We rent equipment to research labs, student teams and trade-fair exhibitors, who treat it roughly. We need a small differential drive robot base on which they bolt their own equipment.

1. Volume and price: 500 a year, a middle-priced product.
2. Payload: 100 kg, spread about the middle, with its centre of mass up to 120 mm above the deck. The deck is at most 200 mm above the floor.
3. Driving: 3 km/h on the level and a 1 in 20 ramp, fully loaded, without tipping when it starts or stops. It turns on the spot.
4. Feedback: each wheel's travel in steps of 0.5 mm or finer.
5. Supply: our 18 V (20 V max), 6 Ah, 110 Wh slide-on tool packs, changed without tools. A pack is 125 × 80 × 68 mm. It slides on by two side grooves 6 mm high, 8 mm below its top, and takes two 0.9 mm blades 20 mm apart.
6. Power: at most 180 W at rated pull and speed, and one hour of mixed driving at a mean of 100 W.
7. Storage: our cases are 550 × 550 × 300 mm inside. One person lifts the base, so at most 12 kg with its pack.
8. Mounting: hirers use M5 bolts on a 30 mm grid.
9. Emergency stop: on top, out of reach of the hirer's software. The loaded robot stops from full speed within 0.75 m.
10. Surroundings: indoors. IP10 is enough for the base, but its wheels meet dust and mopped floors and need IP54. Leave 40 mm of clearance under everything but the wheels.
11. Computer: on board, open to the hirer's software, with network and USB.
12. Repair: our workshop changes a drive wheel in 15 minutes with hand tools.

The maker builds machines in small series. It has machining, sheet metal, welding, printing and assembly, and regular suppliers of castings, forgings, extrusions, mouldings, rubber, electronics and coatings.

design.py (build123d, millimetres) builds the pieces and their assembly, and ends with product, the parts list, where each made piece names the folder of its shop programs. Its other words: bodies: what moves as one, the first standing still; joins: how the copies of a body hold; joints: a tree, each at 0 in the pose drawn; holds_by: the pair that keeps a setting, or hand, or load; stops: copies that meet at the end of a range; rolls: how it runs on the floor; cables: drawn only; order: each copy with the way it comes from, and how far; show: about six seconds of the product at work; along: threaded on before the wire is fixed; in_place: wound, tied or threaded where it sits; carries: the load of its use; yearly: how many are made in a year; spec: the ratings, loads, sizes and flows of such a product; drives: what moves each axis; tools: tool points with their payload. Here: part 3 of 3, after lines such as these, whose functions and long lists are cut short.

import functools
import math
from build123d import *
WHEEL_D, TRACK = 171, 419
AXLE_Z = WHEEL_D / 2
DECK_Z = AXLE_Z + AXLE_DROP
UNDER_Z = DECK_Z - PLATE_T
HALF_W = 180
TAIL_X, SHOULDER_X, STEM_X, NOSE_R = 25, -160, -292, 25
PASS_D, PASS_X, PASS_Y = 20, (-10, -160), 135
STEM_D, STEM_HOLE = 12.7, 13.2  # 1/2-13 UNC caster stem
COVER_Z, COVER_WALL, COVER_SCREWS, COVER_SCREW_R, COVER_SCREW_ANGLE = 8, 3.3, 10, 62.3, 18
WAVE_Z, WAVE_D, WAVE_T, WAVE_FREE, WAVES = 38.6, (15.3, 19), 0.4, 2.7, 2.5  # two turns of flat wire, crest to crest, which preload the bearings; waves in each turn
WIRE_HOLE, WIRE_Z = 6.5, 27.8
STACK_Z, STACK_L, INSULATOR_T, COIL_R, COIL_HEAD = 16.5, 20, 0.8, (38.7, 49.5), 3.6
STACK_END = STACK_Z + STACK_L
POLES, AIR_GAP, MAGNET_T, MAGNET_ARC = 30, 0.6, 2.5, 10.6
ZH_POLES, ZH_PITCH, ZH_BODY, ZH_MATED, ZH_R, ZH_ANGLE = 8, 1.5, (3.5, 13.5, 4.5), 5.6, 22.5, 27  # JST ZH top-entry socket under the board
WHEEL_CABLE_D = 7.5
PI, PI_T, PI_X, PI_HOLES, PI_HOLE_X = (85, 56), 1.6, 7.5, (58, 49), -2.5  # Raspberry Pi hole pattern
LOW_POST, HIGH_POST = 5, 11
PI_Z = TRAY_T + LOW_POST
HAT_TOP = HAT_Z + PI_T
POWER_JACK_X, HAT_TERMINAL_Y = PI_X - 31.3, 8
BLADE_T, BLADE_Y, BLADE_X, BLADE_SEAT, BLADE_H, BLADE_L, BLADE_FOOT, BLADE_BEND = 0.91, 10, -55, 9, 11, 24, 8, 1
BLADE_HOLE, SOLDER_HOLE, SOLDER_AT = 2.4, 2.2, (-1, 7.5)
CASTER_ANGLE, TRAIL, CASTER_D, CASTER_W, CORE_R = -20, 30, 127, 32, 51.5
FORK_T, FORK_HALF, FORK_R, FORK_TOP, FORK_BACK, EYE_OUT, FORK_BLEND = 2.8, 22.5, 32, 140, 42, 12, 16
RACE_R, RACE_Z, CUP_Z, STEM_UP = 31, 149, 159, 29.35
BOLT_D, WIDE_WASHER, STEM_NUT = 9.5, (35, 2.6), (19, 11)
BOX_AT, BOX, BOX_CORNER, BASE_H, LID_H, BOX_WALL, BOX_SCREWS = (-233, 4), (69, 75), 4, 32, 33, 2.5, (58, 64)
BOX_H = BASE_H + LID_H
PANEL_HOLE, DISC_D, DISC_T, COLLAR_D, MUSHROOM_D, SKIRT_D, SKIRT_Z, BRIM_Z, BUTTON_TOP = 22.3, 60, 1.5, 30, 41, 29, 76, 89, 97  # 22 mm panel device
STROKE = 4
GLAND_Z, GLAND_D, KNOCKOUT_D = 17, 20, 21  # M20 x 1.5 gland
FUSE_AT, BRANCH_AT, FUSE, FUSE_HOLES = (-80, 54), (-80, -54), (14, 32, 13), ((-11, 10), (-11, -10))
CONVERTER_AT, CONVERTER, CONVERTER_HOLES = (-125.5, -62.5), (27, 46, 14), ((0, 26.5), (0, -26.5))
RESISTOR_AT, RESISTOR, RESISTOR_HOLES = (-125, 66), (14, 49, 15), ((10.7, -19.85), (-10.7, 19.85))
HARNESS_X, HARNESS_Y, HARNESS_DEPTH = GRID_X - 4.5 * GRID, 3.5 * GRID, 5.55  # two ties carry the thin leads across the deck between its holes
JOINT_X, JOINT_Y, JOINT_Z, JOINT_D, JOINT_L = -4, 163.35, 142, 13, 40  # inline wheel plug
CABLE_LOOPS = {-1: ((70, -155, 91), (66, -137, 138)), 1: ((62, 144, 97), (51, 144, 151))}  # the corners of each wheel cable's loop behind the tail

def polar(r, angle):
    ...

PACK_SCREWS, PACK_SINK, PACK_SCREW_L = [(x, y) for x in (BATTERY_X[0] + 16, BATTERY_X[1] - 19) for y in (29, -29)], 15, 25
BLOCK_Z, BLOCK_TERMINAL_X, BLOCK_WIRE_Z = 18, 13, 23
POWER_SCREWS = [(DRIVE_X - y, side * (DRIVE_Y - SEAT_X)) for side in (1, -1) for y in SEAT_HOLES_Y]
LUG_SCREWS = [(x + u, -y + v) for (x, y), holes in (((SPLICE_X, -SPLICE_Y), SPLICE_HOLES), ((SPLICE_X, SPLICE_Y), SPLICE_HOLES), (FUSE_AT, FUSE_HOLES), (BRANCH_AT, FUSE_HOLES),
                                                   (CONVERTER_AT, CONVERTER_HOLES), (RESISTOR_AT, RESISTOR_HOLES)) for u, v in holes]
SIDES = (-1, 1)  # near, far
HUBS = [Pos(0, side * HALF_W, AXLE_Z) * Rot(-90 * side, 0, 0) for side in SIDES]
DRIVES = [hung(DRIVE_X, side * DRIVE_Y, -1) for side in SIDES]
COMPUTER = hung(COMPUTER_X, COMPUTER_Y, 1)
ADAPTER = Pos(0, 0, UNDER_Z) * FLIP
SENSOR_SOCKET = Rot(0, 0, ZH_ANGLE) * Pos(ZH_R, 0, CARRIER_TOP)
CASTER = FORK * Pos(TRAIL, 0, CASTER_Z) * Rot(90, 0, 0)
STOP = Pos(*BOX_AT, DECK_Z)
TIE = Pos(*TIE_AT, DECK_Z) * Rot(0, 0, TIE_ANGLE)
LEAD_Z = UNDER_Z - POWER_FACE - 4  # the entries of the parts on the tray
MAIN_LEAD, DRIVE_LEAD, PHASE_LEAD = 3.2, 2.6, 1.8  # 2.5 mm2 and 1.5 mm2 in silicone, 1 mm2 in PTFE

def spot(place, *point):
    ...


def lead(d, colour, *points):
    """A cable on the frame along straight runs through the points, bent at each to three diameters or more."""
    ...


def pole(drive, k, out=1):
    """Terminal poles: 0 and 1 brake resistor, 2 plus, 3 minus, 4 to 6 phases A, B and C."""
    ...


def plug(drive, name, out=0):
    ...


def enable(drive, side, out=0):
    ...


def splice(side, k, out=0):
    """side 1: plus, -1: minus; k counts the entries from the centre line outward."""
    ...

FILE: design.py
def wheel_leads(side, hub, drive):
    inner, joint, jacket = JOINT_X - JOINT_L / 2, side * JOINT_Y, 20.5  # the cable's jacket ends this far in the axle
    leads = [lead(WHEEL_CABLE_D, "black", spot(hub, 0, 0, 0), (0, side * 151, AXLE_Z), *CABLE_LOOPS[side], (TAIL_X + 0.5, joint, JOINT_Z), (JOINT_X + JOINT_L / 2, joint, JOINT_Z))]
    leads[0]["through"].insert(0, ["frame", [0, side * (HALF_W + jacket), AXLE_Z], [0, -side, 0]])
    for k, (colour, (x, y, up), rise, to) in enumerate((("blue", (-1, -1, -0.9), 18.5, -5.3), ("green", (-1, 1, -0.9), 18.5, 4), ("yellow", (-3, -1, 1.1), 15, -0.7))):
        z, top = WIRE_Z + up, STACK_END + COIL_HEAD - 0.6
        leads.append(lead(PHASE_LEAD, colour, *(spot(hub, *q) for q in ((x, y, jacket), (x, y, z), (rise, y, z), (rise + 5.5, y + 0.3 * min(to - y, 0), top), (COIL_R[0] + 1, to, top)))))
        end, y = pole(drive, 4 + k), 2.1 * (k - 1)
        leads.append(lead(2, colour, *((x, joint - y, JOINT_Z - 2) for x in (inner, inner - 13)), (inner - 13, side * 157 - 2 * y, 122), (6, end.Y, 125), (6, end.Y, end.Z), end))
    x, y, z = -3, 1.15, WIRE_Z + 1
    leads.append(lead(2, "grey", *(spot(hub, *q) for q in ((x, y, jacket), (x, y, z), (13, y, z), (*polar(ZH_R, ZH_ANGLE), z))), spot(hub * SENSOR_SOCKET, 0, 0, -ZH_MATED)))
    mouth, start = plug(drive, "feedback", 13), (inner, joint, JOINT_Z + 2)
    between = [(inner - 15, joint, JOINT_Z + 2)] if side < 0 else [(mouth.X, joint, JOINT_Z + 2), (mouth.X, side * 157, 130), (mouth.X, mouth.Y, 130)]
    return leads + [lead(3, "black", start, *between, mouth, plug(drive, "feedback"))]


def stop_lead(side, *below):
    """From a terminal of the contact block through gland, tie and deck hole."""
    box = [spot(STOP, *q) for q in ((side * BLOCK_TERMINAL_X, 2.5, BLOCK_WIRE_Z), (side * BLOCK_TERMINAL_X, 11, BLOCK_WIRE_Z), (side * 1.3, 24, GLAND_Z), (side * 1.3, 66 - side * 0.5, GLAND_Z))]
    tie = [spot(TIE, x, -side * 1.3, 5.7) for x in (-14, 12)]
    hole = (PASS_X[1] + 4, PASS_Y - side * 2)
    return lead(2.3, "red", *box, *tie, (*hole, DECK_Z + 11), (*hole, UNDER_Z - 15 - 2 * side), *below)


def harness(across, *ys):
    """Through the ties under the deck and over the tray."""
    return [(HARNESS_X + across, y, UNDER_Z - HARNESS_DEPTH) for y in ys]


def under(x, y, depth):
    return x, y, UNDER_Z - depth


def frame_leads():
    near, far = DRIVES
    plus, minus = (spot(ADAPTER, BLADE_X + SOLDER_AT[0], side * BLADE_Y + (BLADE_T + MAIN_LEAD) / 2, BLADE_SEAT + SOLDER_AT[1]) for side in SIDES)
    (fx, fy), (bx, by), (cx, cy), (rx, ry) = FUSE_AT, BRANCH_AT, CONVERTER_AT, RESISTOR_AT
    fused, inlet = by - FUSE[1] / 2, cx + CONVERTER[0] / 2
    (can_lane, stop_lane, link_lane), (stop_x, stop_y), (link_x, link_y) = (-2.7, 0.2, 2.6), (-64.5, -46), (-60.5, -43)  # side by side in the ties, and where the stop leads leave the tray
    can, jack = spot(COMPUTER, -34.5, HAT_TERMINAL_Y, HAT_TOP + 3.5), spot(COMPUTER, POWER_JACK_X, -PI[1] / 2 - 12, PI_Z + PI_T + 1.6)
    leads = [
        lead(MAIN_LEAD, "red", plus, (fx, plus.Y, plus.Z), (fx, fy - 24, LEAD_Z), (fx, fy - FUSE[1] / 2, LEAD_Z)),
        lead(MAIN_LEAD, "red", (fx, fy + FUSE[1] / 2, LEAD_Z), (fx, fy + 27, LEAD_Z), (fx - 21, fy + 27, LEAD_Z), splice(1, 4, 15.25), splice(1, 4, 1.5)),
        lead(MAIN_LEAD, "black", minus, (-72, minus.Y, minus.Z), splice(-1, 1, 24), splice(-1, 1)),
        lead(DRIVE_LEAD, "red", splice(1, 1), splice(1, 1, 16), under(-90, 4, 20), under(bx, -14, 20), (bx, by + 23, LEAD_Z), (bx, by + FUSE[1] / 2, LEAD_Z)),
    ]
    for drive, side, to_plus, to_minus in ((near, -1, 0, 3), (far, 1, 3, 0)):
        for rail, k, n, colour in ((1, to_plus, 2, "red"), (-1, to_minus, 3, "black")):
            out, turn, depth = splice(rail, k, 8), pole(drive, n, 25 + 2 * rail * side), 29 - 2 * rail
            leads.append(lead(DRIVE_LEAD, colour, splice(rail, k), out, under(out.X + 13, out.Y, depth), under(-72, side * 28, depth), under(-58, side * 58, depth),
                              under(turn.X, side * 62, depth), under(turn.X, turn.Y, depth), pole(drive, n, 8), pole(drive, n)))
    for k, off in enumerate((-2, 2)):
        end, y = pole(far, k), 146 - off
        leads.append(lead(2, "white", under(rx + off, ry + RESISTOR[1] / 2, 19), under(rx + off, 108, 19), under(rx + off, y, 28.5), under(-14 - off, y, 28.5), under(-14 - off, end.Y, 24), pole(far, k, 11), end))
    leads += [
        lead(1.8, "red", (bx - 2, fused, LEAD_Z), (bx - 2, cy - 14, LEAD_Z), (inlet, cy - 14, LEAD_Z)),
        lead(1.8, "black", splice(-1, 4), splice(-1, 4, 12), (inlet + 7.75, cy + 8, LEAD_Z), (inlet, cy + 8, LEAD_Z)),
        lead(4, "black", under(cx, cy - CONVERTER[1] / 2, 19), under(cx, -108, 19), (-155, -111, 158), (-192, -121, 157), (-210, -110, 157), (-228, -89, 159), (-228, jack.Y, jack.Z), jack),
        lead(3, "grey", can, (can.X, -128, can.Z), under(-132, -128, 26), plug(near, "can in", 22), plug(near, "can in")),
        lead(3, "grey", plug(near, "can out"), plug(near, "can out", 26), *harness(can_lane, plug(near, "can out").Y, HARNESS_Y + 4), under(HARNESS_X + can_lane, plug(far, "can in").Y, 13),
             plug(far, "can in", 26), plug(far, "can in")),
        stop_lead(1, under(-141, 135, 14), *harness(stop_lane, HARNESS_Y + 19, stop_y), under(stop_x, stop_y, HARNESS_DEPTH), under(stop_x, -62, 15),
                  under(-63, fused - 10, 19), under(bx + 2, fused - 10, 16), (bx + 2, fused, LEAD_Z)),
        stop_lead(-1, under(-110, 164, 19), under(-82, 164, 12.6), enable(far, 1, 14), enable(far, 1)),
        lead(1.8, "red", enable(far, -1), enable(far, -1, 18), under(-85, 169, 10), under(-118, 162, 7), *harness(link_lane, HARNESS_Y + 31, link_y),
             under(link_x, link_y, HARNESS_DEPTH), under(link_x, -62, 7), enable(near, 1, 14), enable(near, 1)),
        lead(1.8, "black", enable(near, -1), enable(near, -1, 12), under(-58, -66, 18), under(-68, -34, 22), under(-84, splice(-1, 2).Y, 23), splice(-1, 2, 14), splice(-1, 2)),
    ]
    return leads

# ================================================================ product
def some(name, count=1, n=1):
    """The copies of a piece in the n-th of several like groups."""
    return [f"{name}-{count * (n - 1) + k + 1}" for k in range(count)]


def put(names, way=None, travel=20):
    return {"put": names, **({"from": list(way), "travel": travel} if way else {})}


def thread(male, d, pitch, z0, z1, x=0, y=0):
    return {"male": male, "d": d, "pitch": pitch, "from": [x, y, z0], "to": [x, y, z1]}


def made(folder, material, finish, **more):
    return {"folder": folder, "material": material, "finish": finish, **more}


def bought(name, finish, material, grams, **more):
    return {"bought": name, "finish": finish, "material": material, "grams": grams, **more}


UP, DOWN = (0, 0, 1), (0, 0, -1)
STATOR = "frameless outer-rotor motor stator, wound, 105 x 20, 27 teeth, 24 V 5 A, 0.951 Nm/A"
PACK = "slide-on lithium-ion battery pack 18 V (20 V max) 6 Ah 110 Wh, with protection board and thermistor"
SWIVEL = "swivel stem castor 127 x 32, polyurethane on polypropylene, 1/2-13 stem, 150 kg"
SWITCH = "emergency stop switch 22 mm, twist release, 1 NC contact 10 A"
STATION = "one-hole push button box 69 x 75 x 65"
BIG_BEARING = "ball bearing 6904-2RS 20 x 37 x 9"
MAGNET = "arc magnet NdFeB N38H 10 x 20 x 2.5, nickel plated"


def magnets(n):
    return some("North rotor magnet", POLES // 2, n) + some("South rotor magnet", POLES // 2, n)


def rotor_copies(n):
    single = ("Rotor shell", "Rotor flux ring", "Magnet cage", "Encoder code ring", "Tyre", "Wheel cover", "Shaft seal", "Cover bearing outer ring", "Shell bearing outer ring")
    return [f"{name}-{n}" for name in single] + magnets(n) + some("Cover screw with thread lock", COVER_SCREWS, n)


def wheel_joins(n):
    # The carrier and the flux ring are pressed on knurls, the bearings' outer rings with retaining compound.
    # The tyre's press is a stretch over its seat, with ribs in the flutes and its bead in the well; the glue of code ring and clip is their own adhesive backing
    pairs = [("Stator carrier", "Axle", "press"), ("Motor stator", "Stator carrier", "press"), ("Axle grommet", "Axle", "press"), ("Wire bush", "Axle", "press"), ("Circlip", "Axle", "snap"), ("Thermistor", "Encoder and Hall board", "solder"),
             ("Rotor flux ring", "Rotor shell", "press"), ("Encoder code ring", "Rotor shell", "glue"), ("Tyre", "Rotor shell", "press"), ("Shaft seal", "Wheel cover", "press"),
             ("Cover bearing outer ring", "Wheel cover", "press"), ("Shell bearing outer ring", "Rotor shell", "press"), ("Wheel plug", "Plug clip", "snap"),
             ("Carrier pin", "Axle", "press"), ("Magnet cage", "Rotor flux ring", "glue"), ("Sensor socket", "Encoder and Hall board", "solder"), ("Sensor plug", "Sensor socket", "press")]
    return ([[f"{a}-{n}", f"{b}-{n}", how] for a, b, how in pairs] + [[m, f"Rotor flux ring-{n}", "glue"] for m in magnets(n)]
            + [[h, f"Encoder and Hall board-{n}", "solder"] for h in some("Hall sensor", 3, n)] + [[f"Plug clip-{n}", "Chassis plate-1", "glue"]])


def drive_sockets(n):
    return [f"Screw terminal-{n}", f"Enable terminal-{n}", f"Feedback socket-{n}", *some("CAN socket", 2, n)]


def wheel_order(n, side):
    out, back = (0, side, 0), (0, -side, 0)

    def one(*names):
        return [f"{name}-{n}" for name in names]

    return [
        {"group": f"cover {n}", "steps": [put(one("Wheel cover")), put(one("Cover bearing inner ring", "Cover bearing outer ring"), out), put(one("Shaft seal"), back)]},
        {"group": f"stator {n}", "steps": [put(one("Stator carrier")), put(one("Motor stator", "Stator winding") + some("Stator insulator", 2, n), back, 35)]},
        {"group": f"sensors {n}", "steps": [put(one("Encoder and Hall board")), put(some("Hall sensor", 3, n) + one("Thermistor", "Sensor socket"), back), put(one("Sensor plug"), back)]},
        {"group": f"magnets {n}", "steps": [put(one("Rotor flux ring")), put(one("Magnet cage"), back), put(magnets(n), out, 30)]},
        {"group": f"rotor {n}", "steps": [put(one("Rotor shell")), put(one("Encoder code ring"), back, 45), put(one("Shell bearing inner ring", "Shell bearing outer ring"), back, 45),
                                          put([f"@magnets {n}"], back, 35), put(one("Tyre"), back, 55)]},
        {"group": f"wheel {n}", "steps": [put(one("Axle")), put([f"@cover {n}"], out, 50), put(one("Circlip"), out, 30), put(one("Wire bush"), (1, 0, 0), 10), put(one("Carrier pin"), (-1, 0, 0), 10),
                                          put([f"@stator {n}"], out, 45), put(one("Axle grommet"), back), put([f"@sensors {n}"], out), put(some("Sensor board screw", 2, n), out),
                                          put(one("Wave washer"), out), put([f"@rotor {n}"], out, 55), put(some("Cover screw with thread lock", COVER_SCREWS, n), back)]},
    ]


def drive_order(n):
    return [
        put([f"Heat spreader-{n}"], DOWN), put(some("Deck bolt", 4, n), DOWN, 25), put(some("Deck washer", 4, n), UP), put(some("Deck nut", 4, n), UP), put([f"Thermal pad-{n}"], DOWN),
        {"group": f"drive {n}", "steps": [put([f"Drive board-{n}"]), put(drive_sockets(n), DOWN)]}, put([f"@drive {n}"], DOWN), put(some("Drive screw", 6, n)[:4], DOWN),
        put([f"Feedback plug-{n}"], (0, -1, 0), 8), put(some("CAN plug", 2, n)[:3 - n], (-1, 0, 0), 8), put([f"Drive cover-{n}"], DOWN, 30), put(some("Drive screw", 6, n)[4:], DOWN, 30),
    ]


CASTER_FIXED = ["Caster stem-1", "Caster upper balls-1", "Caster lower balls-1"]
CASTER_FORK = ["Caster fork-1", "Caster bolt-1", "Caster nut-1", *some("Caster spacer", 2), *some("Caster bearing inner ring", 2)]
CASTER_WHEEL = ["Caster tread-1", "Caster core-1", *some("Caster bearing outer ring", 2)]
BATTERY_COPIES = ["Battery base-1", "Battery top-1", "Battery latch-1", *some("Battery contact", 2), *some("Battery screw", 4)]
TRAY_COPIES = [*some("Lever splice", 2), "Fuse holder-1", "Branch fuse holder-1", "Converter-1", "Brake resistor-1"]
WHEEL_JOINTS = ("left wheel", "right wheel")

product = {
    "name": "Differential drive robot base",
    "yearly": 500,
    "pieces": {
        "Chassis plate": made("chassis_plate", "aluminium 5052-H32", "aluminium"),
        "Axle": made("axle", "steel C45", "blackened steel"),
        "Stator carrier": made("stator_carrier", "aluminium 6061-T6", "aluminium"),
        "Rotor shell": made("rotor_shell", "aluminium A356", "#3b3b3c paint"),
        "Wheel cover": made("wheel_cover", "aluminium A356", "#2c2c2e paint"),
        "Rotor flux ring": made("flux_ring", "mild steel S235", "zinc steel"),
        "Magnet cage": made("magnet_cage", "PBT-GF30", "black plastic"),
        "Tyre": made("tyre", "rubber NR", "black rubber"),
        "Encoder and Hall board": made("sensor_board", "FR4", "green plastic"),
        "Drive board": made("drive_board", "FR4", "black plastic"),
        "Heat spreader": made("heat_spreader", "aluminium 6061-T6", "aluminium"),
        "Thermal pad": made("thermal_pad", "silicone", "#7fa6c9 rubber"),
        "Drive cover": made("drive_cover", "PC", "clear"),
        "Computer plate": made("computer_plate", "aluminium 5052-H32", "aluminium"),
        "Computer cover": made("computer_cover", "ABS", "black plastic"),
        "Power tray": made("power_tray", "aluminium 5052-H32", "aluminium"),
        "Battery adapter": made("battery_adapter", "ABS V0", "#e9a410 plastic"),
        "Contact blade": made("contact_blade", "brass C260", "tin"),
        "Motor stator": bought(STATOR, "#55585c paint", "electrical steel M400-50A", 480),
        "Stator insulator": bought(STATOR, "#c9c36a plastic", "PA6-GF30", 2),
        "Stator winding": bought(STATOR, "copper", "copper", 190),
        "North rotor magnet": bought(MAGNET + ", north pole inside", "nickel", "steel", 3.7),
        "South rotor magnet": bought(MAGNET + ", south pole inside", "nickel", "steel", 3.7),
        "Hall sensor": bought("Hall latch SS41F, TO-92S", "black plastic", "PBT-GF30", 0.2),
        "Thermistor": bought("NTC thermistor 20 k, B 3950", "black plastic", "PBT-GF30", 0.1),
        "Sensor socket": bought("JST ZH socket B8B-ZR", "#e8e2d0 plastic", "PA6 V0", 0.3),
        "Sensor plug": bought("JST ZH plug ZHR-8", "white plastic", "PA6 V0", 0.1),
        "Carrier pin": bought("spring pin ISO 8752 3 x 6", "blackened steel", "spring steel", 0.2, flexible=True),
        "Encoder code ring": bought("reflective encoder code ring, 800 lines", "stainless steel", "stainless steel 304", 4),
        "Cover bearing inner ring": bought(BIG_BEARING, "steel", "bearing steel 100Cr6", 13),
        "Cover bearing outer ring": bought(BIG_BEARING, "steel", "bearing steel 100Cr6", 24),
        "Shell bearing inner ring": {"bought": "BEARING 6902"},
        "Shell bearing outer ring": {"bought": "BEARING 6902"},
        "Shaft seal": bought("shaft seal G 24 x 32 x 4", "black rubber", "rubber NBR", 2),
        "Circlip": bought("circlip DIN 471 20 x 1.2", "blackened steel", "spring steel", 1.3, flexible=True),
        "Wave washer": bought(f"bearing preload wave washer, two turns crest to crest, 15.3 x 19 x {WAVE_T}, free height {WAVE_FREE}", "steel", "spring steel", 0.6, flexible=True),
        "Axle grommet": bought("flanged strain relief grommet, moulded on the 7.5 wheel cable", "black rubber", "rubber EPDM", 0.8),
        "Wire bush": bought("insulating wire bush 5.9 x 6.5 x 6.5", "white plastic", "PA6", 0.05),
        "Wheel washer": {"bought": "ISO7089 M6", "finish": "stainless steel"},
        "Wheel screw with thread lock": {"bought": "ISO4762 M6x16", "finish": "stainless steel"},
        "Sensor board screw": {"bought": "ISO7380 M2.5x6"},  # set with thread lock
        "Cover screw with thread lock": {"bought": "ISO7380 M3x10", "finish": "blackened steel"},
        "Screw terminal": bought("PCB screw terminal MKDS 1,5/7-5,08, 17.5 A", "#3f9a52 plastic", "PA6 V0", 10),
        "Enable terminal": bought("PCB screw terminal MPT 0,5/2-2,54", "#3f9a52 plastic", "PA6 V0", 0.6),
        "Feedback socket": bought("JST GH socket SM08B-GHS-TB", "#e8e2d0 plastic", "PA6 V0", 0.3),
        "Feedback plug": bought("JST GH plug GHR-08V-S", "white plastic", "PBT-GF30 V0", 0.2),
        "CAN socket": bought("JST GH socket SM04B-GHS-TB", "#e8e2d0 plastic", "PA6 V0", 0.2),
        "CAN plug": bought("JST GH plug GHR-04V-S", "white plastic", "PBT-GF30 V0", 0.1),
        "Drive screw": {"bought": "ISO7380 M3x6"},
        "Deck bolt": {"bought": "ISO10642 M4x18", "finish": "stainless steel"},
        "Deck washer": {"bought": "ISO7089 M4", "finish": "stainless steel"},
        "Deck nut": {"bought": "ISO4032 M4", "finish": "stainless steel"},  # set with thread lock, as are the small nuts and the stem nut
        "Computer bolt": {"bought": "ISO10642 M3x16", "finish": "stainless steel"},
        "Small washer": {"bought": "ISO7089 M3", "finish": "stainless steel"},
        "Small nut": {"bought": "ISO4032 M3", "finish": "stainless steel"},
        "Short standoff": bought("hexagon standoff M2.5 x 5, male-female", "brass", "brass C360", 0.7, threads=[thread(True, 2.5, 0.45, 0, -3), thread(False, 2.5, 0.45, LOW_POST, LOW_POST - 4)]),
        "Long standoff": bought("hexagon standoff M2.5 x 11, male-female", "brass", "brass C360", 1.5, threads=[thread(True, 2.5, 0.45, 0, -5), thread(False, 2.5, 0.45, HIGH_POST, HIGH_POST - 6)]),
        "Computer": bought("single-board computer Raspberry Pi 4, 5 V 6 W", "#1f7a3d plastic", "FR4", 46),
        "CAN board": bought("CAN HAT board for Raspberry Pi, 120 ohm termination", "#1d4f9a plastic", "FR4", 20),
        "Computer screw": {"bought": "ISO7380 M2.5x8"},
        "Power plug": bought("USB-C plug of the 5 V lead", "black plastic", "PVC", 3),
        "Adapter sleeve": bought("compression limiter sleeve 4.3 x 7 x 5", "zinc steel", "mild steel S235", 1),
        "Adapter washer": bought("wide washer ISO 7093 M4, 4.3 x 12 x 1", "stainless steel", "stainless steel 304", 0.8),
        "Adapter bolt": {"bought": "ISO7380 M4x20", "finish": "stainless steel"},
        "Blade screw": {"bought": "TAPPING 2.2x6.5"},
        "Battery base": bought(PACK, "#1e1e20 plastic", "PC-ABS", 560),
        "Battery top": bought(PACK, "#e9a410 plastic", "PC-ABS", 330),
        "Battery latch": bought(PACK, "#1e1e20 plastic", "PC-ABS", 10),
        "Battery contact": bought(PACK, "copper", "phosphor bronze", 2),
        "Battery screw": bought(PACK, "blackened steel", "bolt steel 23MnB4", 1.2, threads=[thread(True, 2.9, -1.1, 0, -PACK_SCREW_L)]),
        "Caster stem": bought(SWIVEL, "zinc steel", "mild steel S235", 200, threads=[thread(True, STEM_D, 1.954, DECK_Z + STEM_UP, UNDER_Z)]),
        "Caster upper balls": bought(SWIVEL, "steel", "bearing steel 100Cr6", 11),
        "Caster lower balls": bought(SWIVEL, "steel", "bearing steel 100Cr6", 7),
        "Caster fork": bought(SWIVEL, "zinc steel", "steel DC01", 345),
        "Caster tread": bought(SWIVEL, "#9c1620 plastic", "TPU", 140),
        "Caster core": bought(SWIVEL, "#c4bfb6 plastic", "PP", 170),
        "Caster bearing inner ring": bought(SWIVEL, "steel", "bearing steel 100Cr6", 7),
        "Caster bearing outer ring": bought(SWIVEL, "steel", "bearing steel 100Cr6", 14),
        "Caster spacer": bought(SWIVEL, "zinc steel", "mild steel S235", 8),
        "Caster bolt": bought(SWIVEL, "zinc steel", "bolt steel 23MnB4", 38, threads=[thread(True, BOLT_D, 1.588, -2 * FORK_HALF - 9.5, -2 * FORK_HALF + 3)]),
        "Caster nut": bought(SWIVEL, "zinc steel", "mild steel S235", 7, threads=[thread(False, BOLT_D, 1.588, 0, 9.5)]),
        "Stem washer": bought("wide flat washer 1/2 inch, 13.5 x 35", "#8d8378 paint", "stainless steel 304", 17),
        "Stem nut": bought("hexagon nut 1/2-13 UNC", "stainless steel", "stainless steel 304", 16, threads=[thread(False, STEM_D, 1.954, 0, STEM_NUT[1])]),
        "Stop box base": bought(STATION + ", base", "#1f1f1f plastic", "ABS", 40),
        "Stop box lid": bought(STATION + ", lid", "#d9d7e2 plastic", "ABS", 39),
        "Stop box bolt": {"bought": "ISO7380 M4x18"},
        "Lid screw": {"bought": "TAPPING 2.9x38"},
        "Legend disc": bought("emergency stop legend disc 60", "#f0e020 plastic", "ABS", 4),
        "Stop button body": bought(SWITCH, "#1f1f1f plastic", "PA6-GF30", 16),
        "Stop button head": bought(SWITCH, "#d23a32 plastic", "PC", 14),
        "Stop button nut": bought("panel ring nut M22 x 1.5", "#1f1f1f plastic", "PA6-GF30", 2, threads=[thread(False, 22, 1.5, 0, 6)]),
        "Stop contact block": bought("contact block 1 NC 10 A with its clip", "#b5483a plastic", "PC V0", 22),
        "Cable gland": bought("nylon cable gland M20 x 1.5", "#dfe3e6 plastic", "PA6", 9, threads=[thread(True, GLAND_D, 1.5, 0, -8)]),
        "Gland nut": bought("nylon lock nut M20 x 1.5", "#dfe3e6 plastic", "PA6", 1, threads=[thread(False, GLAND_D, 1.5, 0, 4)]),
        "Tie mount": bought("self-adhesive cable tie mount 19 x 19", "black plastic", "PA6", 1),
        "Cable tie": bought("cable tie 2.5", "black plastic", "PA6", 0.2, flexible=True),
        "Wire tie": bought("cable tie 2.5 x 100", "black plastic", "PA6", 0.2, flexible=True),
        "Lever splice": bought("five-way lever splice terminal 32 A in a screw-on carrier", "#d9772b plastic", "PC V0", 7),
        "Fuse holder": bought("screw-on blade fuse holder with fuse 30 A", "black plastic", "PA6 V0", 10),
        "Branch fuse holder": bought("screw-on blade fuse holder with fuse 3 A", "black plastic", "PA6 V0", 10),
        "Converter": bought("DC-DC converter 9-36 V to 5 V 3 A, potted", "black plastic", "ABS", 32),
        "Brake resistor": bought("brake resistor 4.7 ohm 50 W in an aluminium case, with leads", "#c9a23a paint", "aluminium 6063-T6", 30),
        "Tray screw": {"bought": "ISO7380 M3x8"},
        "Lug screw": {"bought": "ISO7380 M3x6"},
        "Wheel plug": bought("waterproof inline plug and socket, 3 x 15 A and 8 signal poles", "black plastic", "PA6", 12),
        "Plug clip": bought("self-adhesive cable clip 13", "black plastic", "PA6", 1, flexible=True),
    },
    "bodies": {"frame": ["Chassis plate-1"], "left rotor": rotor_copies(1), "right rotor": rotor_copies(2), "caster fork": CASTER_FORK, "caster wheel": CASTER_WHEEL, "button": ["Stop button head-1"]},
    "joins": [
        *wheel_joins(1), *wheel_joins(2),
        *[[socket, f"Drive board-{n}", "solder"] for n in (1, 2) for socket in drive_sockets(n)],
        *[[f"Thermal pad-{n}", f"Heat spreader-{n}", "glue"] for n in (1, 2)],  # the pad is only tacky; the board squeezes it
        *[[f"{name} plug-{k}", f"{name} socket-{k}", "press"] for name, count in (("Feedback", 2), ("CAN", 3)) for k in range(1, count + 1)],  # these plugs latch in their sockets
        *[[name, "Chassis plate-1", "glue"] for name in some("Tie mount", 3)],  # foam tape
        *[[name, "Battery adapter-1", "press"] for name in some("Adapter sleeve", 2)],
        *[[f"Cable tie-{k}", f"Tie mount-{k}", "tie"] for k in (1, 2, 3)],
        ["Battery latch-1", "Battery adapter-1", "snap"],  # a thumb draws the latch back, and the pack slides out toward the tail
        ["Stop contact block-1", "Stop button body-1", "snap"],
        ["Power plug-1", "Computer-1", "press"],  # held by the jack's spring detents
    ],
    "joints": [
        *[{"name": name, "type": "hinge", "on": "frame", "moves": body, "at": [0, side * TRACK / 2, AXLE_Z], "axis": [0, 1, 0]} for name, body, side in zip(WHEEL_JOINTS, ("left rotor", "right rotor"), SIDES)],
        {"name": "caster swivel", "type": "hinge", "on": "frame", "moves": "caster fork", "at": [STEM_X, 0, RACE_Z], "axis": [0, 0, 1]},
        {"name": "caster roll", "type": "hinge", "on": "caster fork", "moves": "caster wheel", "at": list(CASTER.position), "axis": [*polar(1, 90 + CASTER_ANGLE), 0]},
        # The head latches at the end of its stroke; a twist frees it and the switch's own spring lifts it
        {"name": "stop button", "type": "slide", "on": "frame", "moves": "button", "at": [*BOX_AT, DECK_Z + BRIM_Z], "axis": [0, 0, -1], "range": [0, STROKE], "holds_by": ["Stop button head-1", "Stop button body-1"]},
    ],
    "stops": [{"joint": "stop button", "at": at, "between": ["Stop button head-1", "Stop button body-1"]} for at in (0, STROKE)],
    # Direct drive, 0.951 N m/A, about 0.7 ohm a phase. The peak is the stall torque at 18 V, 15 A. The drives hold the lasting torque to 4 N m. 5 N m and full speed come together from 19 V;
    # at 15 V the wheel gives 5 N m up to 450 degrees a second, and full speed on the level
    "drives": [{"joint": name, "by": [f"Motor stator-{n}", f"Rotor flux ring-{n}"], "rated": 4, "peak": 14, "speed": 660, "brake": False} for n, name in enumerate(WHEEL_JOINTS, 1)],
    "rolls": {"along": [-1, 0, 0], "wheels": [["left wheel", "Tyre-1"], ["right wheel", "Tyre-2"], ["caster roll", "Caster tread-1"]]},
    # The payload stands over the middle of the three wheels, with its centre of mass 120 above the deck at most: it then tips at 3.4 m/s2.
    # The drives' speed ramp is 1.5 m/s2 (7 N m a wheel), and the stop button brakes with 2.3 at most. Tail first, the drives allow 0.3 m/s
    "tools": [{"on": "Chassis plate-1", "at": [round(STEM_X / 3), 0, DECK_Z], "payload_kg": 100}],
    "carries": [{"on": ["Chassis plate-1"], "newtons": 1000}],
    # Rails
    #   18 V (15 to 21), 30 A (26 A with both wheels stalled): battery, contact blades, fuse, plus and minus splices on 2.5 mm2; 1.5 mm2 to poles 2 and 3 of each drive and to the branch fuse
    #   18 V, 3 A: branch fuse, thin leads to the converter and the stop loop
    #   5 V, 3 A: converter, USB-C lead, computer; the CAN board takes it from the header
    #   5 V, 0.5 A and 3.3 V: made on each drive board for its logic and its wheel's sensors
    # Each motor, 5 A rated and 15 A peak: its drive's bridge, poles 4 to 6, blue, green and yellow leads, wheel plug, wheel cable, hollow axle, winding; 1 mm2 all the way
    # Each encoder, its three Hall sensors and the thermistor: sensor board, its socket and plug, grey lead, wheel cable, wheel plug, black lead, feedback socket, pole to pole
    # Stop button, normally closed, 7 mA: branch fuse, red lead, contact block, red lead, right drive's enable terminal, left drive's, minus splice.
    #   With the loop open, logic that the controller can't override cuts each motor from the bus and shorts its phases: the loaded robot stops in 0.5 m
    # Brake resistor: white leads to poles 0 and 1 of the right drive, whose chopper holds the common bus under 22 V when the pack takes no charge; both wheels return 57 W at most
    # CAN: CAN board, left drive, right drive, with 120 ohm at each end. The wheels have no holding brake: the robot is parked on the level
    "cables": [*wheel_leads(-1, HUBS[0], DRIVES[0]), *wheel_leads(1, HUBS[1], DRIVES[1]), *frame_leads()],
    # The wheel cable is threaded and its phases are soldered while the coils lie open; its sensor wires' crimps then go into their plug, and the board follows.
    # Leads are threaded, soldered or clamped before the rotor, tray, cover or lid that hides them goes on; they have no steps of their own
    "order": [
        put(["Chassis plate-1"]), *drive_order(1), *drive_order(2),
        {"group": "adapter", "steps": [put(["Battery adapter-1"]), put(some("Adapter sleeve", 2), UP), put(some("Contact blade", 2), DOWN, 25), put(some("Blade screw", 2), DOWN, 25)]},
        put(["@adapter"], DOWN), put(some("Adapter washer", 2), DOWN, 30), put(some("Adapter bolt", 2), DOWN, 40), put(some("Deck washer", 2, 5), UP), put(some("Deck nut", 2, 5), UP),
        put(["Computer plate-1"], DOWN), put(some("Computer bolt", 2), DOWN), put(some("Small washer", 2), UP), put(some("Small nut", 2), UP), put(some("Short standoff", 4), DOWN), put(["Computer-1"], DOWN),
        put(some("Long standoff", 4), DOWN), put(["CAN board-1"], DOWN), put(["Power plug-1"], (-1, 0, 0), 12), put(["Computer cover-1"], DOWN, 40), put(some("Computer screw", 4), DOWN),
        {"group": "tray", "steps": [put(["Power tray-1"]), put(TRAY_COPIES, DOWN), put(some("Lug screw", len(LUG_SCREWS)), DOWN)]},
        put(some("Tie mount", 3)[1:], DOWN), put(["@tray"], DOWN, 35), put(some("Tray screw", len(POWER_SCREWS)), DOWN),
        *[step for n, side in enumerate(SIDES, 1) for step in (
            *wheel_order(n, side), put([f"@wheel {n}"], (0, side, 0), 30), put(some("Wheel washer", 4, n), (0, -side, 0)), put(some("Wheel screw with thread lock", 4, n), (0, -side, 0)),
            put([f"Plug clip-{n}"], (1, 0, 0), 45), put([f"Wheel plug-{n}"], (0, -side, 0), 15))],
        put(CASTER_FIXED + CASTER_FORK + CASTER_WHEEL, DOWN, 45), put(["Stem washer-1"], UP, 35), put(["Stem nut-1"], UP, 35),
        put(["Stop box base-1"], UP), put(some("Stop box bolt", 2), UP, 50), put(some("Deck washer", 2, 6), DOWN, 10), put(some("Deck nut", 2, 6), DOWN, 10),
        put(["Cable gland-1"], (0, 1, 0)), put(["Gland nut-1"], (0, -1, 0), 10),
        {"group": "stop lid", "steps": [put(["Stop box lid-1"]), put(["Legend disc-1"], UP), put(["Stop button body-1", "Stop button head-1"], UP, 30), put(["Stop button nut-1"], DOWN, 35), put(["Stop contact block-1"], DOWN, 25)]},
        put(["@stop lid"], UP, 25), put(some("Lid screw", 4), UP, 50), put(["Tie mount-1"], UP), {"put": [*some("Cable tie", 3), "Wire tie-1"], "in_place": "tied"},
        put(BATTERY_COPIES, (1, 0, 0), 90),
    ],
    "show": [
        {"move": {"caster swivel": -CASTER_ANGLE, "roll": 60}, "seconds": 0.6},
        {"move": {"roll": 700}, "seconds": 2},
        {"move": {"caster swivel": 180 - CASTER_ANGLE, "roll": 600}, "seconds": 1},
        {"move": {"roll": 0}, "seconds": 2},
        {"move": {"stop button": STROKE}, "seconds": 0.4},
    ],
    "spec": {"grams": 9900, "volts": 18, "watts": 180, "ip": 10, "run_hours": 1},
}
product["pieces"]["Stop button body"]["threads"] = [thread(True, 22, 1.5, BOX_H - 12, BOX_H)]
